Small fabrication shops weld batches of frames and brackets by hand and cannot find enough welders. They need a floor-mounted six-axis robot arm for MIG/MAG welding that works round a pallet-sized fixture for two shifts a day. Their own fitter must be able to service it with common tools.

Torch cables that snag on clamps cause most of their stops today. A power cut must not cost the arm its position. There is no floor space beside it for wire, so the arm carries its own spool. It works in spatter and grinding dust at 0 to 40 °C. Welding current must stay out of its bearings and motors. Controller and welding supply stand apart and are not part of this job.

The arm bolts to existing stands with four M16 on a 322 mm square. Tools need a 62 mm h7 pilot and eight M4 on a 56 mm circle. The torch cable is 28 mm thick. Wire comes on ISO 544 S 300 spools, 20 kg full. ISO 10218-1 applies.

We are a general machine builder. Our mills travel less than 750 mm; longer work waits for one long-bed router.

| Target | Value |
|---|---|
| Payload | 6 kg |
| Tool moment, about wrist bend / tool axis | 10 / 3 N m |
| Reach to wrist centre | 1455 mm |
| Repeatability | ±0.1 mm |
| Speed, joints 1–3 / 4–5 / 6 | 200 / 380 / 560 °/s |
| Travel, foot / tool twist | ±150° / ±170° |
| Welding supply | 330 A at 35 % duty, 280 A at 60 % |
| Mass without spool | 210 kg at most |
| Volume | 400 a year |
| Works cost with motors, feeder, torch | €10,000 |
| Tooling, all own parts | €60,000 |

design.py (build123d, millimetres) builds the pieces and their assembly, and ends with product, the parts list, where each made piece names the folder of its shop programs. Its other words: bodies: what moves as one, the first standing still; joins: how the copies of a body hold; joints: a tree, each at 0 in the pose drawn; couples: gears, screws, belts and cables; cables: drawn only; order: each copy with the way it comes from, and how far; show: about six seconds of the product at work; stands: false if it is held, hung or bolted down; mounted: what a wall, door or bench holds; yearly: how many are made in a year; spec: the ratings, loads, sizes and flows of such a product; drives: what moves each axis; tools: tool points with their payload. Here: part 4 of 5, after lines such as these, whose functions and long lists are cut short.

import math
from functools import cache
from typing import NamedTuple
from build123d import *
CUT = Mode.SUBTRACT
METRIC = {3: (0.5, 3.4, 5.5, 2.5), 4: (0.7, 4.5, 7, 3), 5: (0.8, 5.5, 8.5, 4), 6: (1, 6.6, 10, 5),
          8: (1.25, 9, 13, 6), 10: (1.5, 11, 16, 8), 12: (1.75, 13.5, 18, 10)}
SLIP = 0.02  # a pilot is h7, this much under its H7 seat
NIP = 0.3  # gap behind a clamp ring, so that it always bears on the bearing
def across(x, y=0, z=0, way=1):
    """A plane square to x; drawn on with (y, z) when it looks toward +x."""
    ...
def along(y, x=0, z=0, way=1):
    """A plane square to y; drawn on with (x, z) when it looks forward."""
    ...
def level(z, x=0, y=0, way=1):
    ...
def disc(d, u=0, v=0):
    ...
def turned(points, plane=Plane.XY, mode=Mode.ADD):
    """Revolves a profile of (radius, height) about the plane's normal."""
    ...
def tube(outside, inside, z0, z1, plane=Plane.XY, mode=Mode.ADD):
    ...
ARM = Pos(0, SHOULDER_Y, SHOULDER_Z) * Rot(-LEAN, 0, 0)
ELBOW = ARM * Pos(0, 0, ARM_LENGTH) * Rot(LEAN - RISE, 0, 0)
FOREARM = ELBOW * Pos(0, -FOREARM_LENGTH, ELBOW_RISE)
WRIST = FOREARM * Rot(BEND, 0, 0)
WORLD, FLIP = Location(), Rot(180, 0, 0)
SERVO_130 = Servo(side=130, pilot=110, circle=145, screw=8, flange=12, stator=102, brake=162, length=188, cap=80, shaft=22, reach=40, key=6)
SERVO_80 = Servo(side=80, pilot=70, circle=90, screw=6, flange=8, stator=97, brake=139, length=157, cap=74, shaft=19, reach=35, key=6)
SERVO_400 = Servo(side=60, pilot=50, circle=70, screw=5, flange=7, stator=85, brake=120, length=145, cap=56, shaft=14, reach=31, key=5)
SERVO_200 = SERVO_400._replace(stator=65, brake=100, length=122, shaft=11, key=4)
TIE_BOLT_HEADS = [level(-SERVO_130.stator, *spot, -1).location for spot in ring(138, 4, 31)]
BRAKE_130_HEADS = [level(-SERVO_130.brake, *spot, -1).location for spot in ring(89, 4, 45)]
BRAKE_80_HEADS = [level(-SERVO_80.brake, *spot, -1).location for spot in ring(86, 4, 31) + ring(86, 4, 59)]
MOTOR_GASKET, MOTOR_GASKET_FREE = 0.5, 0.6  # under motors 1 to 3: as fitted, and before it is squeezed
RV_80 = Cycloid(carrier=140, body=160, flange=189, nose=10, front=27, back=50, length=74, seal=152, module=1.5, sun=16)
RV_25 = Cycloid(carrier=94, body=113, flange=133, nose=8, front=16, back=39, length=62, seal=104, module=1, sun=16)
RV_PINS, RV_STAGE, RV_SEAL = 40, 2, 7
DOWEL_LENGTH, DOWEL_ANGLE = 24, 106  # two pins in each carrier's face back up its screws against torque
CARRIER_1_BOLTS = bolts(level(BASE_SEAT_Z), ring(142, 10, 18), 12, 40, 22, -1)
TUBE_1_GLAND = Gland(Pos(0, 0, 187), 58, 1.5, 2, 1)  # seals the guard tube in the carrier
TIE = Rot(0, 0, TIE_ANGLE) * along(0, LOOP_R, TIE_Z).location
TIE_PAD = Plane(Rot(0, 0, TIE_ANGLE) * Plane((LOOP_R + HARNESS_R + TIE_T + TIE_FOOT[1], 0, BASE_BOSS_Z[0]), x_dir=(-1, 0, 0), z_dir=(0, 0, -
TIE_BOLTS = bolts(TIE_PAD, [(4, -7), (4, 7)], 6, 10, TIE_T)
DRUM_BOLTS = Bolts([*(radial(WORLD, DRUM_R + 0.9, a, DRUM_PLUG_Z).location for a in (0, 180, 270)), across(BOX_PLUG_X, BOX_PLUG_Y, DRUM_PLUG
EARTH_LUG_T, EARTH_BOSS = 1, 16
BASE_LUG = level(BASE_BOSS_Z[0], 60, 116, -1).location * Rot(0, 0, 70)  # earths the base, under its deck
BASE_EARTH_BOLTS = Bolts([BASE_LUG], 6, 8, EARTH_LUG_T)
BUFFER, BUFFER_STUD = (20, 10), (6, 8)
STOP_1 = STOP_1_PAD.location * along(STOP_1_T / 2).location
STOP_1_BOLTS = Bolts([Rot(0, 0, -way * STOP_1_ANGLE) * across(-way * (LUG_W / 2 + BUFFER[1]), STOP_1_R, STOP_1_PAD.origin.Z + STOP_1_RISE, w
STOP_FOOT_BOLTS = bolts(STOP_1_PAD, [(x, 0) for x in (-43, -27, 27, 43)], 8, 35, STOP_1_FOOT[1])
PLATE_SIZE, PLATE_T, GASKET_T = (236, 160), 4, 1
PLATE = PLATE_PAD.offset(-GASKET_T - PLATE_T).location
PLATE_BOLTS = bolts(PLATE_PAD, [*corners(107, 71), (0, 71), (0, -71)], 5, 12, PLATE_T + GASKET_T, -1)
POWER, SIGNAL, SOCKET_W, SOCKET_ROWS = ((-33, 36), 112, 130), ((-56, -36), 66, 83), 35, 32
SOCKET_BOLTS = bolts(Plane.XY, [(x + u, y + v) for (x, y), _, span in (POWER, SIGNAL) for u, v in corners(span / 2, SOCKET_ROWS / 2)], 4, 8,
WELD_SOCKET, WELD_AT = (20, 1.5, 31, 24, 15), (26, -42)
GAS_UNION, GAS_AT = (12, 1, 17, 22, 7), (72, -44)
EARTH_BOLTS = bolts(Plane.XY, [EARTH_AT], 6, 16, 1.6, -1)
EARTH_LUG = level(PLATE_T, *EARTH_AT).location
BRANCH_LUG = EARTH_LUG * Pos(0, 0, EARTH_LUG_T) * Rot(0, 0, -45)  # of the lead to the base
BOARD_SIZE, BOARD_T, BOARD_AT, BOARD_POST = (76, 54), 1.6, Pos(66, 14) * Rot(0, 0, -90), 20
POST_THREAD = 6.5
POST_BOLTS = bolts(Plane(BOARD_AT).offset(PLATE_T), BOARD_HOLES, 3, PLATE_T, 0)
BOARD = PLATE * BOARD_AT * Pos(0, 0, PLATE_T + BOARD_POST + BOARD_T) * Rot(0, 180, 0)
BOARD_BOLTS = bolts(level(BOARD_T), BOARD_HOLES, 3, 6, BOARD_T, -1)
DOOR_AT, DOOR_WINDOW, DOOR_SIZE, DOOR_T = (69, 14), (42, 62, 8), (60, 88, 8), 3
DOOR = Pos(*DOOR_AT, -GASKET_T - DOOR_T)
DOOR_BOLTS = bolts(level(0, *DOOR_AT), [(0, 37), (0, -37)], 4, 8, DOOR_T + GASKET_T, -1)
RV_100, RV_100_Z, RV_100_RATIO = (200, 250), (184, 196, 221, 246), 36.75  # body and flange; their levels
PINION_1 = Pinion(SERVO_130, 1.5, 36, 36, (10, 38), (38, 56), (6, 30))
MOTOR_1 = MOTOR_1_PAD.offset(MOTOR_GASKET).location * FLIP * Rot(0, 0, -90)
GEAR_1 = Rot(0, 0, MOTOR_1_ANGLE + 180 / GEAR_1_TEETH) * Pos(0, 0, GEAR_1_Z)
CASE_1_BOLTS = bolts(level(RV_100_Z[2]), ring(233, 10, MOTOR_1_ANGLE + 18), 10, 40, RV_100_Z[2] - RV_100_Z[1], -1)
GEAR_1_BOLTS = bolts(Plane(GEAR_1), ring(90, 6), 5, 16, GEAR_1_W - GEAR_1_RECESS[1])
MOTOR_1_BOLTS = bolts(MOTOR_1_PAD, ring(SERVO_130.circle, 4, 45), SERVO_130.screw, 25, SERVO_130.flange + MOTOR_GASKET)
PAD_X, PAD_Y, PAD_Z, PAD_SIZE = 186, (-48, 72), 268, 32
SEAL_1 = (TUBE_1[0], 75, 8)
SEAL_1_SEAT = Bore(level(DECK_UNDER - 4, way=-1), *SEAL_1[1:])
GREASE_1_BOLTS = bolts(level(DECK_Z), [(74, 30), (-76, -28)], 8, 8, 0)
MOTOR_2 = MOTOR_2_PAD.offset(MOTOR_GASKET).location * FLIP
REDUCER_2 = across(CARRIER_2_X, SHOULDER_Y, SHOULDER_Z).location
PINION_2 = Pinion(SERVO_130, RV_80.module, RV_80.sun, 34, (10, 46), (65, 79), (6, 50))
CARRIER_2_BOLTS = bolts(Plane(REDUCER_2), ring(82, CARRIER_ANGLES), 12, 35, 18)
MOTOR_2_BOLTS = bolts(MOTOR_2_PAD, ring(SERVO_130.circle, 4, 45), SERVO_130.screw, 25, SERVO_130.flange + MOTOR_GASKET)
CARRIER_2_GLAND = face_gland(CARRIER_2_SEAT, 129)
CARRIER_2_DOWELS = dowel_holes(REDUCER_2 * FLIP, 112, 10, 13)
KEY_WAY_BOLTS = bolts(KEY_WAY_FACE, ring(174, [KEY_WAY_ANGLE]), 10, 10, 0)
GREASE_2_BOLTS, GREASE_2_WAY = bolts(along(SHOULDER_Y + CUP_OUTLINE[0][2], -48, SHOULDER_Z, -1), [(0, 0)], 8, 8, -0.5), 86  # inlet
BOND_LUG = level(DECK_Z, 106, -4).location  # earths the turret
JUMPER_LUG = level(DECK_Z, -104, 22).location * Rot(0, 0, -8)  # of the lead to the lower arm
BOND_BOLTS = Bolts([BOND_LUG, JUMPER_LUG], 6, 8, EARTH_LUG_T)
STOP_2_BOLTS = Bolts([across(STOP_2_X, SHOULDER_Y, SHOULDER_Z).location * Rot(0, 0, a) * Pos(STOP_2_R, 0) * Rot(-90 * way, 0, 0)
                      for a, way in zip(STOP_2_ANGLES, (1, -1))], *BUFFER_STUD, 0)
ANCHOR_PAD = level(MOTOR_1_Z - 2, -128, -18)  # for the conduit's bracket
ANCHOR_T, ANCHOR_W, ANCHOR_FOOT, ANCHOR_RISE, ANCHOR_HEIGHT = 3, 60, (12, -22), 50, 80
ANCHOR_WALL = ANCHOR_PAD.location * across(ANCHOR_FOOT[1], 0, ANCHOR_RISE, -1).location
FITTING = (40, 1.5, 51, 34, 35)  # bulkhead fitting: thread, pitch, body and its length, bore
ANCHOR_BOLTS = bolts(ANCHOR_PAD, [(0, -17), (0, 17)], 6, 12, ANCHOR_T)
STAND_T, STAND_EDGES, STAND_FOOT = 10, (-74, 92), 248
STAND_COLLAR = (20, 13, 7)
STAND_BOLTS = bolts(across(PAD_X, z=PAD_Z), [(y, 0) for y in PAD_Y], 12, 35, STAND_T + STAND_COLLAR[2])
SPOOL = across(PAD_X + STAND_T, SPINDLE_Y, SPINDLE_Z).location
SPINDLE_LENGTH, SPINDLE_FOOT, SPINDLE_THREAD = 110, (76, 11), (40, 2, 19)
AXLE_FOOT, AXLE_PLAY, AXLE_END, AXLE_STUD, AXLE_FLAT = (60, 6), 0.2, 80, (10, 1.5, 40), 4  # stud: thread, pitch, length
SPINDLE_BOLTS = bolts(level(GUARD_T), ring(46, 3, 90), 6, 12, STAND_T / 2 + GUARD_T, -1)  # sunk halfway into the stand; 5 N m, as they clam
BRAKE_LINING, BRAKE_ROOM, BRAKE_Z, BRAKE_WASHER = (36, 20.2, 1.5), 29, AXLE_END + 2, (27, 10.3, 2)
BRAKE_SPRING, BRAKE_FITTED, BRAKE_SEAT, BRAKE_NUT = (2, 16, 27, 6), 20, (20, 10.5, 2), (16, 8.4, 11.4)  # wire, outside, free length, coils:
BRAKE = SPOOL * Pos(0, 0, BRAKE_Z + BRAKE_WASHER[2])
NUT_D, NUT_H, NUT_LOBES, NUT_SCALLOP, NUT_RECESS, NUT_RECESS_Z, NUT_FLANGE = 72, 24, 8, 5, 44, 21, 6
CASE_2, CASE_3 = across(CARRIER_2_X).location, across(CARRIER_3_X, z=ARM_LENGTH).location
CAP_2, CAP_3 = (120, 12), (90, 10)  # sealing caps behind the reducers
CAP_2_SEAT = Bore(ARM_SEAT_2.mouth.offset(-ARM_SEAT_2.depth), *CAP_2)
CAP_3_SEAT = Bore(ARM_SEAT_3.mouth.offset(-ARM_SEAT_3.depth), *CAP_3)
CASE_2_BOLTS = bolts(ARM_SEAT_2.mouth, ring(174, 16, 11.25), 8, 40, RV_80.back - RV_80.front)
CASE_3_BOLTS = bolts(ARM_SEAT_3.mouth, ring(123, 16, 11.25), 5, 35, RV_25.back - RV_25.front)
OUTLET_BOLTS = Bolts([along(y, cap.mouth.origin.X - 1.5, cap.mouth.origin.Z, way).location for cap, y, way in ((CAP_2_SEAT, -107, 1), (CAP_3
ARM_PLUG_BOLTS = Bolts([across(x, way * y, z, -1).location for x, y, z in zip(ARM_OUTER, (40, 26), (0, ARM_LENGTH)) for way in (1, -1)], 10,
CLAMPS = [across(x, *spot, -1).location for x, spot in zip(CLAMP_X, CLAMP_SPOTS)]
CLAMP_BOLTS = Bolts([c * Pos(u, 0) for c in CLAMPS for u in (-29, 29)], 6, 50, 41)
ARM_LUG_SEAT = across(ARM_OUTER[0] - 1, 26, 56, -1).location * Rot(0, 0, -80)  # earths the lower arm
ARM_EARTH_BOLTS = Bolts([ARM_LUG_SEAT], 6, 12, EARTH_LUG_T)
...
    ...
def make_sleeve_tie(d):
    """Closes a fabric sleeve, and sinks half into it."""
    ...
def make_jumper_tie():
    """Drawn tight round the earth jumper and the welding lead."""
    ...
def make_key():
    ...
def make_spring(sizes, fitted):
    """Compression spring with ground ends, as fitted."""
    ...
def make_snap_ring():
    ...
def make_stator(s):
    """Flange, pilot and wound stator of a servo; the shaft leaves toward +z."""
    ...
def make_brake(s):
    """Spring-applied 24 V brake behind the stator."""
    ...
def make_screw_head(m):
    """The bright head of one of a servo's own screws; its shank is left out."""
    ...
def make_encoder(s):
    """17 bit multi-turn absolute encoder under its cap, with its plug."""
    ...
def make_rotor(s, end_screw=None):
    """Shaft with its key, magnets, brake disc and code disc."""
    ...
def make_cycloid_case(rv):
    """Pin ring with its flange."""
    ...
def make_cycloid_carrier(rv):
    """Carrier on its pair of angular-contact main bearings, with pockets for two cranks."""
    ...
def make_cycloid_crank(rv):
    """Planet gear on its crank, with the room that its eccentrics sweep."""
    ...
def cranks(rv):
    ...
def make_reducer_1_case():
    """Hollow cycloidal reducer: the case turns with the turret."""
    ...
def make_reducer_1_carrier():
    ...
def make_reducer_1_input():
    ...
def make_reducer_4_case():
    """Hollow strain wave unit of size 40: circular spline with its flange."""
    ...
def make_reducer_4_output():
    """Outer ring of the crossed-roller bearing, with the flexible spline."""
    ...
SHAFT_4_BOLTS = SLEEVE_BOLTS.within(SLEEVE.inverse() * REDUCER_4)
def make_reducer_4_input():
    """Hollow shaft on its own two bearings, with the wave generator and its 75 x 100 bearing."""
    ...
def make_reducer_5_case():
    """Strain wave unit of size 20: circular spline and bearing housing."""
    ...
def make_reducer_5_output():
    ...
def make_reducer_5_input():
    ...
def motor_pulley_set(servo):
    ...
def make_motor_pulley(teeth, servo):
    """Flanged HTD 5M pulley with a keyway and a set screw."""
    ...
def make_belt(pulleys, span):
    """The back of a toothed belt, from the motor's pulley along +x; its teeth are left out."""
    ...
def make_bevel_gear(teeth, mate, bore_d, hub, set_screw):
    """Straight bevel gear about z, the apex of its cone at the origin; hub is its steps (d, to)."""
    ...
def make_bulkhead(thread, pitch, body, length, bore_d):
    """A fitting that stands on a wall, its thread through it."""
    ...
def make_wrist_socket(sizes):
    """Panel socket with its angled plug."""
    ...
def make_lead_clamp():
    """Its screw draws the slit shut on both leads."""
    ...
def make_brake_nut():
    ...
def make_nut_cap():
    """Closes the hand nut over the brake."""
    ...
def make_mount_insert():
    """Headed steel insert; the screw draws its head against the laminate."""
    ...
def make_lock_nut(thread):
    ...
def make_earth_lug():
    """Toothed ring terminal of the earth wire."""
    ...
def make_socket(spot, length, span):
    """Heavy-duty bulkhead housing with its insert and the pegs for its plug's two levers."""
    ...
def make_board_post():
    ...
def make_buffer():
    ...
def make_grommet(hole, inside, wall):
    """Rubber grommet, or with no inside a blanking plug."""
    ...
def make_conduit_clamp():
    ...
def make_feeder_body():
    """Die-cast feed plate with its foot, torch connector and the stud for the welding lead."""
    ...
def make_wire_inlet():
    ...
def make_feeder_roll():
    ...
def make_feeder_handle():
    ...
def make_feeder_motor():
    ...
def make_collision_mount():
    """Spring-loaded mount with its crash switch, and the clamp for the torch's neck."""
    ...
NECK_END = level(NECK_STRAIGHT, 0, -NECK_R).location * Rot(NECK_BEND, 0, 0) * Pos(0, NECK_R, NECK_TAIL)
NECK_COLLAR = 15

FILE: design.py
def make_torch_neck():
    with BuildPart() as neck:
        tube(NECK_D, 6, NECK_START + NECK_COLLAR, NECK_STRAIGHT)
        revolve(level(NECK_STRAIGHT) * (disc(NECK_D) - disc(6)), Axis((0, -NECK_R, NECK_STRAIGHT), (1, 0, 0)), NECK_BEND)
        tube(NECK_D, 6, -NECK_TAIL, 0, Plane(NECK_END))
    return neck.part


def make_gas_nozzle():
    """Nozzle round the contact tip, with the ports that let the gas into it."""
    r, z0, z1 = NOZZLE[0] / 2, NOZZLE[1], NOZZLE[2]
    with BuildPart() as nozzle:
        turned([(0.7, z0), (r - 0.5, z0), (r - 0.5, z0 + 20), (r, z0 + 20), (r, z0 + 33), (r - 1, z0 + 34), (r - 1.5, z1), (r - 3, z1), (r - 3, z0 + 25), (3, z0 + 25), (2.5, z1 - 2), (0.7, z1 - 2)])
        tube(4, 0, z0, z0 + 30, mode=CUT)
        tube(2, 0, -4, 4, across(0, 0, z0 + 28), CUT)
    return nozzle.part


# ---------------------------------------------------------------- Screws

FLANGE = WRIST * AXIS_6
CAP, BUTTON, GRUB = "ISO4762", "ISO7380", "ISO4026"
# Name: the joint, where it stands, its standard. Cap screws are grade 12.9; all screws are set with thread locker, and plugs with thread sealant
SCREWS = {
    "Carrier 1 screw": (CARRIER_1_BOLTS, WORLD, CAP),
    "Drum plug": (DRUM_BOLTS, WORLD, BUTTON),
    "Stop screw": (STOP_FOOT_BOLTS, WORLD, CAP),
    "Plate screw": (PLATE_BOLTS, WORLD, CAP),
    "Socket screw": (SOCKET_BOLTS, PLATE, CAP),
    "Earth screw": (EARTH_BOLTS, PLATE, CAP),
    "Board screw": (BOARD_BOLTS, BOARD, CAP),
    "Door screw": (DOOR_BOLTS, PLATE, CAP),
    "Base earth screw": (BASE_EARTH_BOLTS, WORLD, CAP),
    "Case 1 screw": (CASE_1_BOLTS, WORLD, CAP),
    "Centre gear screw": (GEAR_1_BOLTS, WORLD, CAP),
    "Pinion 1 screw": (PINION_1.bolt, MOTOR_1, CAP),
    "Motor 1 screw": (MOTOR_1_BOLTS, WORLD, CAP),
    "Grease plug 1": (GREASE_1_BOLTS, WORLD, GRUB),
    "Grease plug 2": (GREASE_2_BOLTS, WORLD, GRUB),
    "Key way plug": (KEY_WAY_BOLTS, WORLD, GRUB),
    "Bond screw": (BOND_BOLTS, WORLD, CAP),
    "Harness screw": (TIE_BOLTS, WORLD, CAP),
    "Grease outlet plug": (OUTLET_BOLTS, ARM, GRUB),
    "Grease plug 3": (GREASE_3_BOLTS, ELBOW, GRUB),
    "Grease plug 6": (GREASE_6_BOLTS, WRIST, GRUB),
    "Bevel grease plug": (BEVEL_GREASE_BOLTS, WRIST, GRUB),
    "Carrier 2 screw": (CARRIER_2_BOLTS, WORLD, CAP),
    "Pinion 2 screw": (PINION_2.bolt, MOTOR_2, CAP),
    "Motor 2 screw": (MOTOR_2_BOLTS, WORLD, CAP),
    "Bracket screw": (ANCHOR_BOLTS, WORLD, CAP),
    "Stand screw": (STAND_BOLTS, WORLD, CAP),
    "Spindle screw": (SPINDLE_BOLTS, SPOOL, CAP),
    "Case 2 screw": (CASE_2_BOLTS, ARM, CAP),
    "Case 3 screw": (CASE_3_BOLTS, ARM, CAP),
    "Arm plug": (ARM_PLUG_BOLTS, ARM, GRUB),
    "Clamp screw": (CLAMP_BOLTS, ARM, CAP),
    "Arm earth screw": (ARM_EARTH_BOLTS, ARM, CAP),
    "Carrier 3 screw": (CARRIER_3_BOLTS, ELBOW, CAP),
    "Pinion 3 screw": (PINION_3.bolt, ELBOW * MOTOR_3, CAP),
    "Motor 3 screw": (MOTOR_3_BOLTS, ELBOW, CAP),
    "Case 4 screw": (CASE_4_BOLTS, ELBOW, CAP),
    "Motor 4 screw": (SMALL_MOTOR_BOLTS, ELBOW * MOTOR_4, CAP),
    "Motor 4 set screw": (motor_pulley_set(SERVO_400), ELBOW * MOTOR_4, GRUB),
    "Plate 4 screw": (PLATE_4_BOLTS, ELBOW, CAP),
    "Sleeve screw": (SLEEVE_BOLTS, ELBOW * SLEEVE, CAP),
    "Hub screw": (HUB_BOLTS, ELBOW, CAP),
    "Lid screw": (LID_BOLTS, ELBOW, CAP),
    "Tube set screw": (TUBE_4_SET, ELBOW, GRUB),
    "Hatch screw": (HATCH_BOLTS, ELBOW, CAP),
    "Lid clamp screw": (LID_CLAMP_BOLTS, ELBOW, CAP),
    "Side lid screw": (WING_BOLTS, ELBOW, CAP),
    "Shelf screw": (SHELF_BOLTS, ELBOW, CAP),
    "Feeder screw": (FEEDER_BOLTS, ELBOW, CAP),
    "Root screw": (ROOT_BOLTS, FOREARM, CAP),
    "Motor 5 screw": (SMALL_MOTOR_BOLTS, FOREARM * MOTOR_5, CAP),
    "Motor 6 screw": (SMALL_MOTOR_BOLTS, FOREARM * MOTOR_6, CAP),
    "Motor 5 set screw": (motor_pulley_set(SERVO_200), FOREARM * MOTOR_5, GRUB),
    "Motor 6 set screw": (motor_pulley_set(SERVO_200), FOREARM * MOTOR_6, GRUB),
    "Plate 5 screw": (PLATE_5_BOLTS, FOREARM, CAP),
    "Plate 6 screw": (PLATE_6_BOLTS, FOREARM, CAP),
    "Pocket clamp screw": (POCKET_CLAMP_BOLTS, FOREARM, CAP),
    "Case 5 screw": (CASE_5_BOLTS, FOREARM, CAP),
    "Pulley 5 set screw": (PULLEY_5_SET, FOREARM * PULLEY_5, GRUB),
    "Pulley 6 set screw": (PULLEY_6_SET, WRIST * PULLEY_6, GRUB),
    "Near cover screw": (COVER_BOLTS[1], FOREARM, CAP),
    "Far cover screw": (COVER_BOLTS[-1], FOREARM, CAP),
    "Output 5 screw": (OUTPUT_5_BOLTS, WRIST, CAP),
    "Trunnion screw": (TRUNNION_BOLTS, WRIST, CAP),
    "Bevel pinion set screw": (BEVEL_PINION_SET, WRIST * BEVEL_PINION, GRUB),
    "Bevel wheel set screw": (BEVEL_WHEEL_SET, WRIST * BEVEL_WHEEL, GRUB),
    "Keeper screw": (KEEPER_BOLTS, FLANGE, CAP),
    "Bearing plate screw": (BEARING_PLATE_BOLTS, FLANGE, CAP),
    "Retainer screw": (RETAINER_BOLTS, FLANGE, CAP),
    "Flange gear screw": (GEAR_6_BOLTS, FLANGE, CAP),
    "Aligning hole plug": (ALIGN_BOLTS, FLANGE, GRUB),
    "Tool screw": (TOOL_BOLTS, FLANGE, CAP),
    "Mount screw": (MOUNT_BOLTS, FLANGE, CAP),
}


def screws(name):
    joint, frame, standard = SCREWS[name]
    return [place * make_screw(standard, joint.m, joint.length) for place in joint.heads(frame)]


def seated(seat):
    """The place of what is pressed to the bottom of a seat."""
    return seat.mouth.offset(-seat.depth).location


def toward(spot):
    return Rot(0, 0, math.degrees(math.atan2(spot[1], spot[0])))


SQUEEZED = Pos(0, 0, (MOTOR_GASKET - MOTOR_GASKET_FREE) / 2)
LEAD_GROMMETS = [FOREARM * across(side * (FORK_NECK + FORK_WALL), *spot, side).location for side, spot in LEAD_WAYS.items()]
WING_WALL = WING_PAD.location * Pos(*WING_FITTING, WING_LID_T)
LID_SOCKETS = [ELBOW * LID * Pos(x, z) * Rot(0, 0, angle) * FLIP for x, z, angle in WRIST_SOCKETS]
LID_CLAMPS = {1: ELBOW * LID_CLAMP, -1: ELBOW * LID_CLAMP * Pos(0, 0, TWIN_CLAMP[2])}
EARTH_LUGS = [PLATE * EARTH_LUG, BOND_LUG, PLATE * BRANCH_LUG, BASE_LUG, JUMPER_LUG, ARM * ARM_LUG_SEAT]
ENCODER_1, ENCODER_2 = MOTOR_1 * Rot(0, 0, 90), MOTOR_2 * Rot(0, 0, -115)

if __name__ == "__main__":
    stator_130, brake_130, encoder_130 = make_stator(SERVO_130), make_brake(SERVO_130), make_encoder(SERVO_130)
    stator_200, brake_200, encoder_200, rotor_200 = make_stator(SERVO_200), make_brake(SERVO_200), make_encoder(SERVO_200), make_rotor(SERVO_200)
    crank_2, crank_3, wrist_plate = make_cycloid_crank(RV_80), make_cycloid_crank(RV_25), make_wrist_motor_plate()
    fitting, fitting_nut, buffer, split_spring = make_bulkhead(*FITTING), make_lock_nut(FITTING[0]), make_buffer(), make_spring(SPLIT_SPRING, SPLIT_FITTED)
    assembly = Compound(children=[
        # Base
        make_base(),  # Base-1
        make_guard_tube_1(),  # Guard tube 1-1
        TUBE_1_GLAND.middle * make_gland_ring(TUBE_1_GLAND),  # Tube O-ring-1
        TIE_PAD.location * make_harness_bracket(),  # Harness bracket-1
        *screws("Harness screw"),  # Harness screw
        TIE * make_cable_tie(),  # Cable tie-1
        make_reducer_1_carrier(),  # Reducer 1 carrier-1
        *screws("Carrier 1 screw"),  # Carrier 1 screw
        *screws("Drum plug"),  # Drum plug
        STOP_1 * make_stop_block(),  # Stop block-1
        *screws("Stop screw"),  # Stop screw
        *[place * buffer for place in STOP_1_BOLTS.places + STOP_2_BOLTS.places],  # Buffer
        PLATE * Pos(0, 0, PLATE_T - 0.1) * make_plate_gasket(),  # Plate gasket-1
        PLATE * make_connector_plate(),  # Connector plate-1
        *screws("Plate screw"),  # Plate screw
        PLATE * Pos(*POWER[0]) * make_socket(*POWER),  # Socket-1
        PLATE * Pos(*SIGNAL[0]) * make_socket(*SIGNAL),  # Signal socket-1
        *screws("Socket screw"),  # Socket screw
        PLATE * Pos(*WELD_AT) * FLIP * make_bulkhead(*WELD_SOCKET),  # Welding socket-1
        PLATE * Pos(*WELD_AT, PLATE_T) * FLIP * make_lock_nut(WELD_SOCKET[0]),  # Welding socket nut-1
        PLATE * Pos(*GAS_AT) * FLIP * make_bulkhead(*GAS_UNION),  # Gas union-1
        PLATE * Pos(*GAS_AT, PLATE_T) * FLIP * make_lock_nut(GAS_UNION[0]),  # Gas union nut-1
        PLATE * EARTH_BOLTS.places[0] * make_ring(12, 6.4, EARTH_BOLTS.grip),  # Earth washer-1
        *screws("Earth screw"),  # Earth screw
        *[place * make_earth_lug() for place in EARTH_LUGS],  # Earth lug
        *screws("Base earth screw"),  # Base earth screw
        PLATE * BRANCH_LUG * Pos(0, 0, EARTH_LUG_T) * FLIP * make_lock_nut(EARTH_BOLTS.m),  # Earth nut-1
        *[PLATE * place * make_board_post() for place in POST_BOLTS.places],  # Board post
        BOARD * make_battery_board(),  # Battery board-1
        *screws("Board screw"),  # Board screw
        PLATE * DOOR * Pos(0, 0, DOOR_T - 0.1) * make_door_gasket(),  # Door gasket-1
        PLATE * DOOR * make_battery_door(),  # Battery door-1
        *screws("Door screw"),  # Door screw
        # Turret, with the drives of axes 1 and 2
        make_turret(),  # Turret-1
        seated(SEAL_1_SEAT) * make_oil_seal(*SEAL_1),  # Oil seal 1-1
        make_reducer_1_case(),  # Reducer 1 case-1
        Pos(0, 0, RV_100_Z[2] + 8) * make_o_ring(RV_100[0]),  # O-ring 1-1
        *screws("Case 1 screw"),  # Case 1 screw
        make_reducer_1_input(),  # Reducer 1 input-1
        GEAR_1 * make_centre_gear(),  # Centre gear-1
        *screws("Centre gear screw"),  # Centre gear screw
        *[motor * stator_130 for motor in (MOTOR_1, MOTOR_2)],  # Large stator
        *[motor * brake_130 for motor in (MOTOR_1, MOTOR_2)],  # Large brake
        *[motor * encoder_130 for motor in (ENCODER_1, ENCODER_2)],  # Large encoder
        *[motor * make_rotor(SERVO_130, PINION_1.bolt) for motor in (MOTOR_1, MOTOR_2)],  # Large rotor
        *[motor * place * make_screw_head(5) for motor in (MOTOR_1, MOTOR_2) for place in TIE_BOLT_HEADS],  # Large tie bolt
        *[motor * place * make_screw_head(3) for motor in (ENCODER_1, ENCODER_2) for place in BRAKE_130_HEADS],  # Large brake screw
        MOTOR_1 * make_pinion_1(),  # Pinion 1-1
        *screws("Pinion 1 screw"),  # Pinion 1 screw
        *screws("Motor 1 screw"),  # Motor 1 screw
        *screws("Grease plug 1"),  # Grease plug 1
        *screws("Grease plug 2"),  # Grease plug 2
        *screws("Key way plug"),  # Key way plug
        *screws("Bond screw"),  # Bond screw
        *[motor * SQUEEZED * make_large_gasket() for motor in (MOTOR_1, MOTOR_2)],  # Large gasket
        CARRIER_2_GLAND.middle * make_gland_ring(CARRIER_2_GLAND),  # Carrier 2 O-ring-1
        *[hole.mouth.offset(-DOWEL_LENGTH / 2).location * make_dowel(hole.d, DOWEL_LENGTH) for hole in CARRIER_2_DOWELS],  # Carrier 2 dowel
        REDUCER_2 * make_cycloid_carrier(RV_80),  # Reducer 2 carrier-1
        *[REDUCER_2 * place * crank_2 for place in cranks(RV_80)],  # Reducer 2 crank
        *screws("Carrier 2 screw"),  # Carrier 2 screw
        MOTOR_2 * make_pinion_2(),  # Pinion 2-1
        *screws("Pinion 2 screw"),  # Pinion 2 screw
        *screws("Motor 2 screw"),  # Motor 2 screw
        ANCHOR_PAD.location * make_conduit_bracket(),  # Conduit bracket-1
        *screws("Bracket screw"),  # Bracket screw
        *[wall * fitting for wall in (ANCHOR_WALL, ELBOW * WING_WALL)],  # Conduit fitting
        *[wall * Pos(0, 0, -ANCHOR_T) * fitting_nut for wall in (ANCHOR_WALL, ELBOW * WING_WALL)],  # Fitting nut
        # Spool holder
        across(PAD_X).location * make_spool_stand(),  # Spool stand-1
        *[place * Pos(0, 0, STAND_T) * make_ring(*STAND_COLLAR) for place in STAND_BOLTS.places],  # Stand collar
        *screws("Stand screw"),  # Stand screw
        SPOOL * make_spool_guard(),  # Spool guard-1
        SPOOL * make_spool_axle(),  # Spool axle-1
        *screws("Spindle screw"),  # Spindle screw

        SPOOL * Pos(0, 0, LINING_Z) * make_ring(*BRAKE_LINING),  # Friction washer-1
        SPOOL * make_spindle(),  # Spindle-1
        SPOOL * Pos(0, 0, BRAKE_Z) * make_brake_washer(),  # Brake washer-1
        BRAKE * make_spring(BRAKE_SPRING, BRAKE_FITTED),  # Brake spring-1
        BRAKE * Pos(0, 0, BRAKE_FITTED) * make_ring(*BRAKE_SEAT),  # Axle washer-1
        BRAKE * Pos(0, 0, BRAKE_FITTED + BRAKE_SEAT[2]) * make_brake_nut(),  # Brake nut-1
        SPOOL * Pos(0, 0, SPINDLE_END) * make_hand_nut(),  # Hand nut-1
        SPOOL * Pos(0, 0, SPINDLE_END + NUT_RECESS_Z) * make_nut_cap(),  # Hand nut cap-1
        # Lower arm
        ARM * make_lower_arm(),  # Lower arm-1
        ARM * seated(CAP_2_SEAT) * make_sealing_cap(*CAP_2),  # Sealing cap 2-1
        ARM * seated(CAP_3_SEAT) * make_sealing_cap(*CAP_3),  # Sealing cap 3-1
        ARM * CASE_2 * make_cycloid_case(RV_80),  # Reducer 2 case-1
        ARM * CASE_2 * Pos(0, 0, -RV_80.nose) * FLIP * make_oil_seal(RV_80.carrier, RV_80.seal, RV_SEAL),  # Oil seal 2-1
        ARM * CASE_2 * Pos(0, 0, -RV_80.back - 6) * make_o_ring(RV_80.body),  # O-ring 2-1
        *screws("Case 2 screw"),  # Case 2 screw
        ARM * CASE_3 * make_cycloid_case(RV_25),  # Reducer 3 case-1
        ARM * CASE_3 * Pos(0, 0, -RV_25.nose) * FLIP * make_oil_seal(RV_25.carrier, RV_25.seal, RV_SEAL),  # Oil seal 3-1
        ARM * CASE_3 * Pos(0, 0, -RV_25.back - 6) * make_o_ring(RV_25.body),  # O-ring 3-1
        *screws("Case 3 screw"),  # Case 3 screw
        *[ARM * place * make_conduit_clamp() for place in CLAMPS],  # Conduit clamp
        *screws("Clamp screw"),  # Clamp screw
        *screws("Arm earth screw"),  # Arm earth screw
        *screws("Arm plug"),  # Arm plug
        *screws("Grease outlet plug"),  # Grease outlet plug
        # Elbow, with the drives of axes 3 and 4
        ELBOW * make_elbow_housing(),  # Elbow housing-1
        ELBOW * REDUCER_3 * make_cycloid_carrier(RV_25),  # Reducer 3 carrier-1
        *[ELBOW * REDUCER_3 * place * crank_3 for place in cranks(RV_25)],  # Reducer 3 crank
        ELBOW * CLAMP_RING * make_clamp_ring(),  # Clamp ring-1
        *screws("Carrier 3 screw"),  # Carrier 3 screw
        ELBOW * CARRIER_3_GLAND.middle * make_gland_ring(CARRIER_3_GLAND),  # Carrier 3 O-ring-1
        *[ELBOW * hole.mouth.offset(-DOWEL_LENGTH / 2).location * make_dowel(hole.d, DOWEL_LENGTH) for hole in CARRIER_3_DOWELS],  # Carrier 3 dowel
        *screws("Grease plug 3"),  # Grease plug 3
        ELBOW * MOTOR_3 * SQUEEZED * make_motor_3_gasket(),  # Motor 3 gasket-1
        ELBOW * MOTOR_3 * make_stator(SERVO_80),  # Motor 3 stator-1
        ELBOW * MOTOR_3 * make_brake(SERVO_80),  # Motor 3 brake-1
        ELBOW * MOTOR_3 * make_encoder(SERVO_80),  # Motor 3 encoder-1
        ELBOW * MOTOR_3 * make_rotor(SERVO_80, PINION_3.bolt),  # Motor 3 rotor-1
        *[ELBOW * MOTOR_3 * place * make_screw_head(3) for place in BRAKE_80_HEADS],  # Motor 3 brake screw
        ELBOW * MOTOR_3 * make_pinion_3(),  # Pinion 3-1
        *screws("Pinion 3 screw"),  # Pinion 3 screw
        *screws("Motor 3 screw"),  # Motor 3 screw
        ELBOW * seated(SEAL_4_SEAT) * make_oil_seal(*SEAL_4),  # Oil seal 4-1
        ELBOW * REDUCER_4 * make_reducer_4_case(),  # Reducer 4 case-1
        ELBOW * REDUCER_4 * make_reducer_4_input(),  # Reducer 4 input-1
        ELBOW * REDUCER_4 * make_reducer_4_output(),  # Reducer 4 output-1
        *screws("Case 4 screw"),  # Case 4 screw
        ELBOW * MOTOR_4 * make_stator(SERVO_400),  # Motor 4 stator-1
        ELBOW * MOTOR_4 * make_brake(SERVO_400),  # Motor 4 brake-1
        ELBOW * ENCODER_4 * make_encoder(SERVO_400),  # Motor 4 encoder-1
        ELBOW * MOTOR_4 * make_rotor(SERVO_400),  # Motor 4 rotor-1
        ELBOW * MOTOR_4 * make_motor_4_plate(),  # Motor 4 plate-1
        *screws("Motor 4 screw"),  # Motor 4 screw
        *screws("Plate 4 screw"),  # Plate 4 screw
        ELBOW * MOTOR_4 * make_motor_pulley(PULLEYS_4[0], SERVO_400),  # Motor 4 pulley-1
        *screws("Motor 4 set screw"),  # Motor 4 set screw
        ELBOW * MOTOR_4 * make_belt(PULLEYS_4, MOTOR_4_SPAN),  # Belt 4-1
        ELBOW * SLEEVE * make_drive_sleeve(),  # Drive sleeve-1
        *screws("Sleeve screw"),  # Sleeve screw
        ELBOW * LID * make_elbow_lid(),  # Elbow lid-1
        ELBOW * LID * Pos(*LID_WAY) * FLIP * make_grommet(*GROMMET, LID_T),  # Grommet-1
        LID_SOCKETS[0] * make_wrist_socket(WRIST_SOCKET_SIZES[0]),  # Wrist socket-1
        LID_SOCKETS[1] * make_wrist_socket(WRIST_SOCKET_SIZES[1]),  # Wrist signal socket-1
        LID_SOCKETS[0] * Pos(0, 0, -LID_T) * make_lock_nut(WRIST_SOCKET_SIZES[0][0]),  # Wrist socket nut-1
        LID_SOCKETS[1] * Pos(0, 0, -LID_T) * make_lock_nut(WRIST_SOCKET_SIZES[1][0]),  # Wrist signal nut-1
        *[place * make_lead_clamp() for place in (*LID_CLAMPS.values(), *(FOREARM * seat for seat in POCKET_CLAMPS.values()))],  # Lead clamp
        *screws("Lid clamp screw"),  # Lid clamp screw
        ELBOW * HUB * make_lid_hub(),  # Lid hub-1
        ELBOW * HUB * Pos(0, 0, -HUB_FLANGE[1]) * make_guard_tube_4(),  # Guard tube 4-1
        *screws("Hub screw"),  # Hub screw
        *screws("Lid screw"),  # Lid screw
        *screws("Tube set screw"),  # Tube set screw
        ELBOW * HATCH * make_belt_hatch(),  # Belt hatch-1
        *screws("Hatch screw"),  # Hatch screw
        ELBOW * WING_PAD.location * make_side_lid(),  # Side lid-1
        *screws("Side lid screw"),  # Side lid screw
        # Wire feeder
        ELBOW * Pos(0, 0, SADDLE_Z) * make_feeder_shelf(),  # Feeder shelf-1
        *screws("Shelf screw"),  # Shelf screw
        *[ELBOW * place * make_feeder_insulator() for place in (FEEDER_PLATE, UNDER_PLATE)],  # Feeder insulator
        ELBOW * BACKING * make_backing_plate(),  # Backing plate-1
        ELBOW * make_feeder_body(),  # Feeder body-1
        ELBOW * across(FEEDER_X[1], *FEEDER_ROLLS[0][:2]).location * make_feeder_roll(),  # Front feed roll-1
        ELBOW * across(FEEDER_X[1], *FEEDER_ROLLS[1][:2]).location * make_feeder_roll(),  # Rear feed roll-1
        ELBOW * FEEDER_HANDLE * make_feeder_handle(),  # Feeder handle-1
        ELBOW * FEEDER_MOTOR * make_feeder_motor(),  # Feeder motor-1
        ELBOW * FEEDER_INLET * make_wire_inlet(),  # Wire inlet-1
        *[head * Pos(0, 0, -FEEDER_WASHER[2] - BACKING_T - FEEDER_BUSH[2]) * make_ring(*FEEDER_BUSH) for head in FEEDER_BOLTS.heads(ELBOW)],  # Feeder bush
        *[head * Pos(0, 0, -FEEDER_WASHER[2]) * make_ring(*FEEDER_WASHER) for head in FEEDER_BOLTS.heads(ELBOW)],  # Feeder washer
        *screws("Feeder screw"),  # Feeder screw
        # Forearm, with the motors of axes 5 and 6
        FOREARM * make_forearm(),  # Forearm-1
        *screws("Root screw"),  # Root screw
        *[FOREARM * along(BRIDGE_FRONT, *spot).location * make_grommet(ACCESS_D, 0, FORK_WALL) for spot in ROOT_HIGH],  # Access plug
        *[place * make_grommet(LEAD_WAY_D, 16, FORK_WALL) for place in LEAD_GROMMETS],  # Lead grommet
        *[FOREARM * motor * stator_200 for motor in (MOTOR_5, MOTOR_6)],  # Small stator
        *[FOREARM * motor * brake_200 for motor in (MOTOR_5, MOTOR_6)],  # Small brake
        *[FOREARM * motor * encoder_200 for motor in WRIST_ENCODERS.values()],  # Small encoder
        *[FOREARM * motor * rotor_200 for motor in (MOTOR_5, MOTOR_6)],  # Small rotor
        *[FOREARM * motor * wrist_plate for motor in (MOTOR_5, MOTOR_6)],  # Wrist motor plate
        *screws("Motor 5 screw"),  # Motor 5 screw
        *screws("Motor 6 screw"),  # Motor 6 screw
        *screws("Plate 5 screw"),  # Plate 5 screw
        *screws("Plate 6 screw"),  # Plate 6 screw
        *screws("Pocket clamp screw"),  # Pocket clamp screw
        FOREARM * MOTOR_5 * make_motor_pulley(PULLEYS_5[0], SERVO_200),  # Motor 5 pulley-1
        FOREARM * MOTOR_6 * make_motor_pulley(PULLEYS_6[0], SERVO_200),  # Motor 6 pulley-1
        *screws("Motor 5 set screw"),  # Motor 5 set screw
        *screws("Motor 6 set screw"),  # Motor 6 set screw
        FOREARM * MOTOR_5 * toward((MOTOR_5_SPOT[0], -MOTOR_5_SPOT[1])) * make_belt(PULLEYS_5, math.hypot(*MOTOR_5_SPOT)),  # Belt 5-1
        FOREARM * MOTOR_6 * toward((-MOTOR_6_SPOT[0], -MOTOR_6_SPOT[1])) * make_belt(PULLEYS_6, math.hypot(*MOTOR_6_SPOT)),  # Belt 6-1
        FOREARM * REDUCER_5 * make_reducer_5_case(),  # Reducer 5 case-1
        FOREARM * REDUCER_5 * make_reducer_5_input(),  # Reducer 5 input-1
        *screws("Case 5 screw"),  # Case 5 screw
        FOREARM * PULLEY_5 * make_pulley_5(),  # Pulley 5-1
        *screws("Pulley 5 set screw"),  # Pulley 5 set screw
        FOREARM * PIVOT_BEARING * make_outer_ring(*BEARING_5),  # Pivot bearing outer-1
        FOREARM * COVERS[1] * make_near_cover(),  # Near cover-1
        FOREARM * COVERS[-1] * make_far_cover(),  # Far cover-1
        *screws("Near cover screw"),  # Near cover screw
        *screws("Far cover screw"),  # Far cover screw
        ELBOW * Plane(SLEEVE_3_TIE[:3], z_dir=SLEEVE_3_TIE[3:]).location * make_sleeve_tie(SLEEVE_3_D),  # Motor sleeve tie-1
        FOREARM * along(TORCH_TIE_Y).location * Rot(0, 0, -30) * make_sleeve_tie(TORCH_SLEEVE_D),  # Torch sleeve tie-1
        *[place * make_jumper_tie() for place in JUMPER_TIES],  # Jumper tie
        # Wrist, with the gear train of axis 6
        WRIST * make_wrist_body(),  # Wrist body-1
        WRIST * REDUCER_5 * make_reducer_5_output(),  # Reducer 5 output-1
        WRIST * DISC * make_clamp_disc(),  # Clamp disc-1
        *screws("Output 5 screw"),  # Output 5 screw
        WRIST * seated(CHAMBER) * Pos(0, 0, CAP_6[1]) * FLIP * make_sealing_cap(*CAP_6),  # Sealing cap 6-1
        WRIST * TRUNNION * make_trunnion(),  # Trunnion-1
        *screws("Trunnion screw"),  # Trunnion screw
        WRIST * PIVOT_BEARING * make_inner_ring(*BEARING_5),  # Pivot bearing inner-1
        *[WRIST * TRUNNION * Pos(0, 0, z) * make_outer_ring(*BEARING_6A) for z in BEARING_6A_Z],  # Bevel bearing outer
        *[WRIST * TRUNNION * Pos(0, 0, z) * make_inner_ring(*BEARING_6A) for z in BEARING_6A_Z],  # Bevel bearing inner
        WRIST * BEVEL_PINION * make_bevel_shaft(),  # Bevel shaft-1
        WRIST * TRUNNION * Pos(0, 0, TRUNNION_LIP[1] + SEAL_6C[2]) * FLIP * make_oil_seal(*SEAL_6C),  # Bevel oil seal-1
        WRIST * BEVEL_PINION * BEVEL_KEY.location * make_key(),  # Pulley key-1
        WRIST * BEVEL_PINION * make_bevel_gear(*BEVEL_TEETH, BEVEL_SHAFT[0], BEVEL_PINION_HUB, BEVEL_PINION_SET),  # Bevel pinion-1
        *screws("Bevel pinion set screw"),  # Bevel pinion set screw
        WRIST * PULLEY_6 * make_pulley_6(),  # Pulley 6-1
        WRIST * BEVEL_PINION * Pos(0, 0, JOURNAL_END) * make_ring(*PULLEY_SPACER),  # Pulley spacer-1
        *screws("Pulley 6 set screw"),  # Pulley 6 set screw
        WRIST * BEVEL_WHEEL * PINION_6_TURN * make_pinion_shaft(),  # Pinion shaft-1
        WRIST * BEVEL_WHEEL * make_bevel_gear(*BEVEL_TEETH[::-1], BEARING_6B[0], BEVEL_WHEEL_HUB, BEVEL_WHEEL_SET),  # Bevel wheel-1
        *screws("Bevel wheel set screw"),  # Bevel wheel set screw
        *[WRIST * BEVEL_WHEEL * Pos(0, 0, z) * make_outer_ring(*BEARING_6B) for z in BEARING_6B_Z],  # Pinion bearing outer
        *[WRIST * BEVEL_WHEEL * Pos(0, 0, z) * make_inner_ring(*BEARING_6B) for z in BEARING_6B_Z],  # Pinion bearing inner
        WRIST * BEVEL_WHEEL * make_bearing_spacer(),  # Bearing spacer-1
        WRIST * BEVEL_WHEEL * Pos(0, 0, SHOULDER_6) * make_ring(*SHIM_6),  # Mesh shim-1
        FLANGE * Pos(0, 0, GEAR_FLOOR + NIP) * make_bearing_keeper(),  # Bearing keeper-1
        *screws("Keeper screw"),  # Keeper screw
        *screws("Bevel grease plug"),  # Bevel grease plug
        WRIST * seated(SEAL_6A_SEAT) * make_oil_seal(*SEAL_6A),  # Rear oil seal 6-1
        *screws("Grease plug 6"),  # Grease plug 6
        FLANGE * make_bearing_plate(),  # Bearing plate-1
        FLANGE * seated(NEEDLE_6_SEAT) * make_ring(NEEDLE_6[1], NEEDLE_6[0] + SLIP, NEEDLE_6[2]),  # Pinion needle bearing-1
        FLANGE * seated(WRIST_DOWEL) * make_dowel(WRIST_DOWEL.d, SHORT_DOWEL),  # Wrist dowel-1
        FLANGE * BEARING_PLATE_GLAND.middle * make_gland_ring(BEARING_PLATE_GLAND),  # Wrist O-ring-1
        *screws("Bearing plate screw"),  # Bearing plate screw
        FLANGE * Pos(0, 0, BEARING_6_Z) * make_outer_ring(*BEARING_6),  # Flange bearing outer-1
        FLANGE * make_retaining_ring(),  # Retaining ring-1
        FLANGE * Pos(0, 0, RETAINER_Z) * FLIP * make_oil_seal(*SEAL_6B),  # Front oil seal 6-1
        *screws("Retainer screw"),  # Retainer screw
        # Flange and torch
        FLANGE * make_flange(),  # Flange-1
        FLANGE * Pos(0, 0, BEARING_6_Z) * make_inner_ring(*BEARING_6),  # Flange bearing inner-1
        FLANGE * make_flange_gear(),  # Flange gear-1
        *screws("Flange gear screw"),  # Flange gear screw
        FLANGE * make_split_gear(),  # Split gear-1
        *[FLANGE * seat * along(SPLIT_FITTED / 2).location * split_spring for seat in SPRING_SEATS],  # Split gear spring
        FLANGE * Pos(0, 0, SPLIT_Z[0]) * make_snap_ring(),  # Snap ring-1
        *screws("Aligning hole plug"),  # Aligning hole plug
        FLANGE * seated(TOOL_PIN) * make_dowel(TOOL_PIN.d, TOOL_PIN_LENGTH),  # Tool pin-1
        FLANGE * make_insulating_flange(),  # Insulating flange-1
        *[FLANGE * seated(seat) * Pos(0, 0, MOUNT_INSERT[3]) * FLIP * make_mount_insert() for seat in INSERT_SEATS],  # Mount insert
        FLANGE * seated(MOUNT_PIN) * make_dowel(MOUNT_PIN.d, SHORT_DOWEL),  # Mount pin-1
        *screws("Tool screw"),  # Tool screw
        FLANGE * make_collision_mount(),  # Collision mount-1
        *screws("Mount screw"),  # Mount screw
        FLANGE * Pos(0, 0, NECK_START) * make_ring(NECK_D + 2, 6, NECK_COLLAR),  # Neck collar-1
        FLANGE * make_torch_neck(),  # Torch neck-1
        FLANGE * NECK_END * make_ring(NOZZLE[0], 6, NOZZLE[1]),  # Nozzle seat-1
        FLANGE * NECK_END * make_gas_nozzle(),  # Gas nozzle-1
    ])


# ---------------------------------------------------------------- Product

GREY, BLACK, STEEL, ALUMINIUM, RUBBER = "#d2d3d8 paint", "#121214 paint", "steel", "aluminium", "black rubber"
COUNTS = {name: len(joint.places) for name, (joint, _, _) in SCREWS.items()} | {
    "Board post": 4, "Stand collar": 2, "Conduit clamp": 2, "Access plug": 4, "Lead grommet": 2, "Carrier 2 dowel": 2, "Carrier 3 dowel": 2,
    "Feeder insulator": 2, "Feeder bush": 2, "Feeder washer": 2, "Split gear spring": len(SPRING_SEATS), "Mount insert": len(INSERT_SEATS), "Jumper tie": len(JUMPER_TIES)}
SERVO_SCREWS = {"Large": {"tie bolt": len(TIE_BOLT_HEADS), "brake screw": len(BRAKE_130_HEADS)}, "Motor 3": {"brake screw": len(BRAKE_80_HEADS)}}


def every(*names):
    """All copies of these pieces; a name that ends in -n is that one copy."""
    return [copy for name in names for copy in ([name] if name[-2] == "-" else [f"{name}-{k + 1}" for k in range(COUNTS.get(name, 1))])]


def made(name, material, finish, **words):
    return {name: {"folder": name.lower().replace(" ", "_"), "material": material, "finish": finish, **words}}


def unit(title, parts, material="steel"):
    """The parts of one bought unit: name, then grams, finish and perhaps threads."""
    return {name: {"bought": title, "material": material, "grams": grams, "finish": finish, **({"threads": threads[0]} if threads else {})}
            for name, (grams, finish, *threads) in parts.items()}


def one(name, title, material, grams, finish, *threads):
    return unit(title, {name: (grams, finish, *threads)}, material)


def thread(male, d, pitch, z0, z1):
    return [{"male": male, "d": d, "pitch": pitch, "from": [0, 0, z0], "to": [0, 0, z1]}]


def servo(name, title, grams, finish=BLACK, end_screw=None):
    title = f"AC servo motor {title}, 200 V, with thermal protector, 24 V brake and 17 bit absolute encoder"
    return unit(title, {f"{name} stator": (grams[0], finish), f"{name} brake": (grams[1], BLACK), f"{name} encoder": (grams[2], BLACK),
                        f"{name} rotor": (grams[3], STEEL, *([end_screw.threads()] if end_screw else [])),
                        **{f"{name} {part}": (2 if part == "tie bolt" else 0.5, "zinc steel") for part in SERVO_SCREWS.get(name, ())}})


def servo_case(name, k=1):
    """What stands still of a servo."""
    heads = [f"{name} {part}-{count * (k - 1) + n + 1}" for part, count in SERVO_SCREWS.get(name, {}).items() for n in range(count)]
    return [f"{name} {part}-{k}" for part in ("stator", "brake", "encoder")] + heads


def servo_parts(name, k=1):
    return [*servo_case(name, k), f"{name} rotor-{k}"]


def bearing(name, title, grams):
    return unit(title, {f"{name} inner": (0.45 * grams, STEEL), f"{name} outer": (0.55 * grams, STEEL)})


def oil_seal(name, sizes, rubber="NBR"):
    return one(name, "radial shaft seal {} {} x {} x {}".format(rubber, *sizes), f"rubber {rubber}", round(sizes[1] * sizes[2] / 22), RUBBER)


def o_ring(name, seat):
    return {name: {"bought": f"ORING {seat - 2 * O_GROOVE[0]:g}x{O_RING}", "material": "rubber NBR", "finish": RUBBER}}


IRON, DUCTILE, A356 = "cast iron", "ductile iron", "aluminium A356"
GEAR_STEEL, C45, SHEET, BRACKET = "alloy steel 42CrMo4", "steel C45", "mild steel S235", "structural steel S355"
BAR, ACETAL, LAMINATE, CASE_STEEL = "aluminium 6061-T6", "acetal (POM)", "phenolic laminate", "case-hardening steel 16MnCr5"
PLATED = ["Drum plug", "Motor 2 screw", "Key way plug", "Bond screw", "Earth screw", "Case 3 screw", "Root screw", "Near cover screw", "Far cover screw", "Output 5 screw", "Bearing plate screw",
          "Retainer screw", "Mount screw", "Grease outlet plug", "Base earth screw", "Arm earth screw"]
PIECES = {
    **made("Base", IRON, BLACK), **made("Turret", DUCTILE, GREY), **made("Lower arm", A356, GREY), **made("Elbow housing", A356, GREY),
    **made("Forearm", A356, GREY), **made("Near cover", A356, GREY), **made("Far cover", A356, GREY), **made("Wrist body", A356, GREY),
    **made("Guard tube 1", C45, "blackened steel"), **made("Centre gear", GEAR_STEEL, STEEL),
    **made("Pinion 1", GEAR_STEEL, STEEL), **made("Pinion 2", GEAR_STEEL, STEEL), **made("Pinion 3", GEAR_STEEL, STEEL),
    **made("Drive sleeve", BAR, ALUMINIUM), **made("Lid hub", BAR, ALUMINIUM), **made("Guard tube 4", BAR, ALUMINIUM),
    **made("Pulley 5", BAR, ALUMINIUM), **made("Pulley 6", BAR, ALUMINIUM), **made("Trunnion", C45, STEEL), **made("Bevel shaft", GEAR_STEEL, STEEL),
    **made("Pinion shaft", CASE_STEEL, STEEL), **made("Bearing spacer", C45, STEEL), **made("Flange gear", GEAR_STEEL, STEEL),
    **made("Flange", C45, "blackened steel"), **made("Bearing plate", BAR, ALUMINIUM), **made("Retaining ring", C45, "blackened steel"),
    **made("Clamp disc", C45, "blackened steel"), **made("Insulating flange", LAMINATE, "black plastic"), **made("Feeder insulator", LAMINATE, "black plastic"),
    **made("Split gear", GEAR_STEEL, STEEL), **made("Bearing keeper", BRACKET, STEEL), **made("Clamp ring", BRACKET, STEEL), **made("Stop block", BRACKET, "blackened steel"),
    **made("Spindle", ACETAL, "black plastic", threads=thread(True, *SPINDLE_THREAD[:2], SPINDLE_END + 4, SPINDLE_NOSE)),
    **made("Spool axle", C45, "blackened steel", threads=thread(True, *AXLE_STUD[:2], AXLE_TIP - AXLE_THREAD, AXLE_TIP)), **made("Brake washer", SHEET, "zinc steel"),
    **made("Battery door", SHEET, BLACK), **made("Door gasket", "rubber NBR", RUBBER), **made("Belt hatch", SHEET, BLACK), **made("Backing plate", BRACKET, "blackened steel"),
    **made("Hand nut", ACETAL, "black plastic", threads=thread(False, *SPINDLE_THREAD[:2], *NUT_STEPS[1][1:])),
    **made("Spool guard", "PC", "clear"), **made("Spool stand", BRACKET, GREY), **made("Feeder shelf", BRACKET, BLACK),
    **made("Harness bracket", BRACKET, BLACK), **made("Large gasket", "rubber NBR", "blue rubber"), **made("Motor 3 gasket", "rubber NBR", "blue rubber"),
    **made("Conduit bracket", BRACKET, BLACK), **made("Connector plate", SHEET, BLACK), **made("Plate gasket", "rubber NBR", RUBBER),

    **made("Elbow lid", SHEET, BLACK), **made("Side lid", SHEET, GREY), **made("Motor 4 plate", SHEET, "zinc steel"),
    **made("Wrist motor plate", SHEET, "zinc steel"), **made("Battery board", "FR4", "green plastic"),
    **{name: {"bought": f"{standard} M{joint.m}x{joint.length}", **({"finish": "zinc steel"} if name in PLATED else {})} for name, (joint, _, standard) in SCREWS.items()},
    **servo("Large", "130 frame 2 kW 9.5 N m, 4000 rpm at most, with shaft seal", (5200, 1700, 250, 1900), end_screw=PINION_1.bolt),
    **servo("Motor 3", "80 frame 1 kW 3.2 N m, 5000 rpm at most, with shaft seal", (2100, 800, 100, 700), ALUMINIUM, PINION_3.bolt),
    **servo("Motor 4", "60 frame 400 W 1.27 N m, 6000 rpm at most", (1050, 450, 60, 340)),
    **servo("Small", "60 frame 200 W 0.64 N m, 6000 rpm at most", (750, 450, 60, 240)),
    **unit("hollow cycloidal reducer, size 100, 36.75:1, 980 N m, with main bearings and seal", {
        "Reducer 1 case": (8500, STEEL), "Reducer 1 carrier": (10200, STEEL, CARRIER_1_BOLTS.threads()), "Reducer 1 input": (800, STEEL, GEAR_1_BOLTS.threads(10))}),
    **unit("cycloidal reducer, size 80 N, 81:1, 784 N m, 1960 N m peak, with main bearings", {
        "Reducer 2 case": (3300, "blackened steel"), "Reducer 2 carrier": (5200, STEEL, CARRIER_2_BOLTS.within(REDUCER_2).threads()), "Reducer 2 crank": (400, STEEL)}),
    **unit("cycloidal reducer, size 25 N, 81:1, 245 N m, 612 N m peak, with main bearings", {
        "Reducer 3 case": (1550, STEEL), "Reducer 3 carrier": (1950, STEEL, CARRIER_3_BOLTS.within(REDUCER_3).threads()), "Reducer 3 crank": (150, STEEL)}),
    **unit("large-bore hollow strain wave reducer, size 40, 50:1, bore 58, with sealed crossed-roller bearing", {
        "Reducer 4 case": (1700, STEEL), "Reducer 4 output": (2200, STEEL, ROOT_BOLTS.within(along(COLLAR_FLOOR).location).threads()),
        "Reducer 4 input": (1200, STEEL, SHAFT_4_BOLTS.threads())}),
    **unit("strain wave reducer, size 20, 50:1, with sealed crossed-roller bearing", {
        "Reducer 5 case": (420, STEEL), "Reducer 5 output": (450, STEEL, OUTPUT_5_BOLTS.within(REDUCER_5).threads()), "Reducer 5 input": (130, STEEL)}),
    **bearing("Pivot bearing", "ball bearing 6815-2RS, 75 x 95 x 10", 150),
    **bearing("Flange bearing", "crossed-roller bearing RA7008, 70 x 86 x 8", 100),
    **bearing("Bevel bearing", "ball bearing 6800-2RS C3, 10 x 19 x 5", 5),
    **one("Pinion needle bearing", "drawn cup needle bearing HK 0608, 6 x 10 x 8", "steel", 2, STEEL), **one("Pulley spacer", "inner ring spacer 10 x 12 x 1", "steel", 0.3, STEEL),
    **{f"Pinion bearing {part}": {"bought": "BEARING 698"} for part in ("inner", "outer")},
    **oil_seal("Oil seal 1", SEAL_1), **oil_seal("Oil seal 2", (RV_80.carrier, RV_80.seal, RV_SEAL)), **oil_seal("Oil seal 3", (RV_25.carrier, RV_25.seal, RV_SEAL)),
    **oil_seal("Oil seal 4", SEAL_4, "FKM"), **oil_seal("Rear oil seal 6", SEAL_6A), **oil_seal("Front oil seal 6", SEAL_6B), **oil_seal("Bevel oil seal", SEAL_6C),
    **o_ring("O-ring 1", RV_100[0]), **o_ring("O-ring 2", RV_80.body), **o_ring("O-ring 3", RV_25.body),
    **{name: {"bought": f"ORING {gland.d:g}x{gland.cord:g}", "material": "rubber NBR", "finish": RUBBER} for name, gland in (
        ("Tube O-ring", TUBE_1_GLAND), ("Carrier 2 O-ring", CARRIER_2_GLAND), ("Carrier 3 O-ring", CARRIER_3_GLAND), ("Wrist O-ring", BEARING_PLATE_GLAND))},
    **{f"Carrier {axis} dowel": {"bought": f"ISO2338 {pair[0].d}x{DOWEL_LENGTH}"} for axis, pair in ((2, CARRIER_2_DOWELS), (3, CARRIER_3_DOWELS))},
    **{f"Sealing cap {axis}": {"bought": f"end cap seal NBR {d} x {width}", "material": "rubber NBR", "finish": RUBBER, "grams": round(d * d / 120)}
       for axis, (d, width) in ((2, CAP_2), (3, CAP_3), (6, CAP_6))},
    **{f"Motor {axis} pulley": {"bought": f"flanged pulley HTD 5M, {teeth[0]} teeth, bore {s.shaft}", "material": BAR, "finish": ALUMINIUM, "threads": motor_pulley_set(s).threads(6)}
       for axis, teeth, s in ((4, PULLEYS_4, SERVO_400), (5, PULLEYS_5, SERVO_200), (6, PULLEYS_6, SERVO_200))},
    **{f"Belt {axis}": {"bought": f"toothed belt HTD {length}-5M-9", "material": "rubber", "finish": RUBBER, "grams": length // 28} for axis, length in ((4, 475), (5, 820), (6, 720))},
    **one("Bevel pinion", "hardened bevel gear, module 1, 15 teeth, lapped with its wheel", "steel", 12, STEEL, BEVEL_PINION_SET.threads(3)),
    **one("Bevel wheel", "hardened bevel gear, module 1, 30 teeth, lapped with its pinion", "steel", 42, STEEL, BEVEL_WHEEL_SET.threads(4)),
    **one("Mesh shim", "shim DIN 988 13 x 19 x 0.3, chosen from 0.1 to 0.5", "steel", 0.4, STEEL), **one("Pulley key", "parallel key DIN 6885 A 3 x 3 x 8", "steel", 0.5, STEEL),
    **one("Split gear spring", "compression spring, wire {:g}, outside {:g}, free length {:g}, {:g} coils".format(*SPLIT_SPRING), "spring steel", 0.6, STEEL),
    "Snap ring": {"bought": "snap ring SW 50 x 1.2", "material": "spring steel", "finish": "blackened steel", "flexible": True},
    **one("Feeder bush", "insulating sleeve for M8, 8.4 x 12 x 14", "nylon", 1, "black plastic"), "Feeder washer": {"bought": "ISO7089 M8"},
    **one("Brake spring", "compression spring, wire {:g}, outside {:g}, free length {:g}, {:g} coils".format(*BRAKE_SPRING), "spring steel", 6.5, STEEL),
    **one("Friction washer", "friction washer 20 x 36 x 1.5, resin-bound fibre", LAMINATE, 2, "brown plastic"), "Axle washer": {"bought": "ISO7089 M10"}, "Brake nut": {"bought": "ISO7040 M10"},
    **one("Hand nut cap", "snap-in cover cap 44", "HDPE", 2, "#d8d8dc plastic"),
    **one("Mount insert", "headed threaded insert M4 x 8", "steel", 0.9, STEEL, thread(False, MOUNT_BOLTS.m, METRIC[MOUNT_BOLTS.m][0], MOUNT_INSERT[1], 0)),
    **one("Lead clamp", "twin cable clamp for a 7 and a 6 mm lead", "nylon", 4, "black plastic"),
    **one("Buffer", "polyurethane buffer 20 x 10 with M6 stud", "rubber", 9, RUBBER, thread(True, BUFFER_STUD[0], METRIC[BUFFER_STUD[0]][0], 0, -BUFFER_STUD[1])),
    **one("Socket", "bulkhead housing 24 B with keyed power modules: 9 x 40 A and 12 x 16 A at 500 V, 17 x 10 A, PE", "aluminium", 380, "grey paint"),
    **one("Signal socket", "bulkhead housing 10 B with keyed insert: 42 x 10 A, PE", "aluminium", 190, "grey paint"),
    **one("Wrist socket", "keyed circular panel socket M20 with its angled plug, 17 poles, 9 A at 400 V", "brass", 70, "nickel", thread(True, *WRIST_SOCKET_SIZES[0][:2], 0, -12)),
    **one("Wrist signal socket", "keyed and screened circular panel socket M16 with its angled plug, 12 poles, 3 A at 60 V", "brass", 50, "nickel", thread(True, *WRIST_SOCKET_SIZES[1][:2], 0, -12)),
    **one("Welding socket", "insulated welding socket 35-50, 400 A", "brass", 95, "black plastic", thread(True, *WELD_SOCKET[:2], 0, -12)),
    **one("Gas union", "bulkhead union for a 6 mm gas hose", "brass", 30, "brass", thread(True, *GAS_UNION[:2], 0, -12)),
    **one("Conduit fitting", "conduit fitting M40 for NW 36", "nylon", 45, "black plastic", thread(True, *FITTING[:2], 0, -12)),
    **{name: {"bought": f"lock nut M{d}x{pitch}", "material": "brass", "finish": "nickel", "threads": thread(False, d, pitch, 0, -6)}
       for name, (d, pitch, *_) in (("Welding socket nut", WELD_SOCKET), *zip(("Wrist socket nut", "Wrist signal nut"), WRIST_SOCKET_SIZES), ("Gas union nut", GAS_UNION),
                                    ("Fitting nut", FITTING), ("Earth nut", (6, 1)))},
    **one("Earth lug", "toothed earth lug M6, 4 mm2, with insulation grip", "brass", 2, "brass"),
    "Earth washer": {"bought": "ISO7089 M6"}, "Tool pin": {"bought": f"ISO2338 {TOOL_PIN.d}x{TOOL_PIN_LENGTH}"},
    **{name: {"bought": f"ISO2338 {hole.d}x{SHORT_DOWEL}"} for name, hole in (("Wrist dowel", WRIST_DOWEL), ("Mount pin", MOUNT_PIN))},
    **one("Board post", f"hexagon spacer M3 x {BOARD_POST}, male-female", "brass", 4, "brass", thread(True, 3, 0.5, 0, -PLATE_T) + thread(False, 3, 0.5, BOARD_POST, BOARD_POST - POST_THREAD)),
    **one("Stand collar", "spacer sleeve 13 x 20 x 7", "steel", 10, "blackened steel"),
    **one("Conduit clamp", "conduit clamp for NW 36 with a clip for a 14 mm lead", "nylon", 55, "black plastic"),
    **one("Grommet", "split grommet for a 24 mm hole", "rubber", 4, RUBBER), **one("Access plug", "blanking plug 10", "rubber", 1, "grey rubber"),
    **one("Lead grommet", "split grommet for a 20 mm hole", "rubber", 2, RUBBER), **one("Cable tie", "cable tie 8 x 250", "nylon", 3, "black plastic"),
    **one("Motor sleeve tie", "cable tie 4.8 x 120", "nylon", 1, "black plastic"), **one("Torch sleeve tie", "cable tie 4.8 x 160", "nylon", 1, "black plastic"),
    **one("Jumper tie", "cable tie 4.8 x 100", "nylon", 0.5, "black plastic"),
    **unit("MIG feeder unit, two rolls, with 24 V 80 W gear motor, tachometer and gas valve", {
        "Feeder body": (1500, ALUMINIUM, FEEDER_BOLTS.threads()), "Front feed roll": (70, "black plastic"), "Rear feed roll": (70, "black plastic"),
        "Feeder handle": (50, "black plastic"), "Feeder motor": (1500, BLACK), "Wire inlet": (25, "brass")}, "aluminium"),
    **unit("air-cooled robot MIG torch 350 A with collision mount and crash switch", {
        "Collision mount": (950, "#26262a paint"), "Neck collar": (30, "brass"), "Torch neck": (220, "#26262a paint"), "Nozzle seat": (30, "brass"), "Gas nozzle": (90, "#3c3a3c paint")}, "aluminium"),
}

FEEDER = ["Feeder body", "Front feed roll", "Rear feed roll", "Feeder handle", "Feeder motor", "Wire inlet"]
TORCH = ["Collision mount", "Neck collar", "Torch neck", "Nozzle seat", "Gas nozzle"]
BODIES = {
    "base": every("Base"),
    "turret": every("Turret", "Oil seal 1", "Reducer 1 case", "O-ring 1", "Case 1 screw", *servo_case("Large"), *servo_case("Large", 2), "Motor 1 screw", "Motor 2 screw",
                    "Grease plug 1", "Grease plug 2", "Key way plug", "Bond screw", "Earth lug-2", "Earth lug-5", "Large gasket-1", "Large gasket-2", "Carrier 2 O-ring", "Carrier 2 dowel",
                    "Reducer 2 carrier", "Carrier 2 screw", "Buffer-3", "Buffer-4", "Conduit bracket", "Bracket screw", "Conduit fitting-1", "Fitting nut-1", "Jumper tie",
                    "Spool stand", "Stand collar", "Stand screw", "Spool guard", "Spool axle", "Spindle screw", "Friction washer", "Brake washer", "Brake spring", "Axle washer", "Brake nut"),
    "spool hub": every("Spindle", "Hand nut", "Hand nut cap"),
    "input 1": every("Reducer 1 input", "Centre gear", "Centre gear screw"),
    "rotor 1": every("Large rotor-1", "Pinion 1", "Pinion 1 screw"),
    "rotor 2": every("Large rotor-2", "Pinion 2", "Pinion 2 screw"),
    "crank 2a": ["Reducer 2 crank-1"], "crank 2b": ["Reducer 2 crank-2"],
    "lower arm": every("Lower arm", "Sealing cap 2", "Sealing cap 3", "Reducer 2 case", "Oil seal 2", "O-ring 2", "Case 2 screw", "Reducer 3 case", "Oil seal 3", "O-ring 3",
                       "Case 3 screw", "Conduit clamp", "Clamp screw", "Arm plug", "Grease outlet plug", "Earth lug-6", "Arm earth screw"),
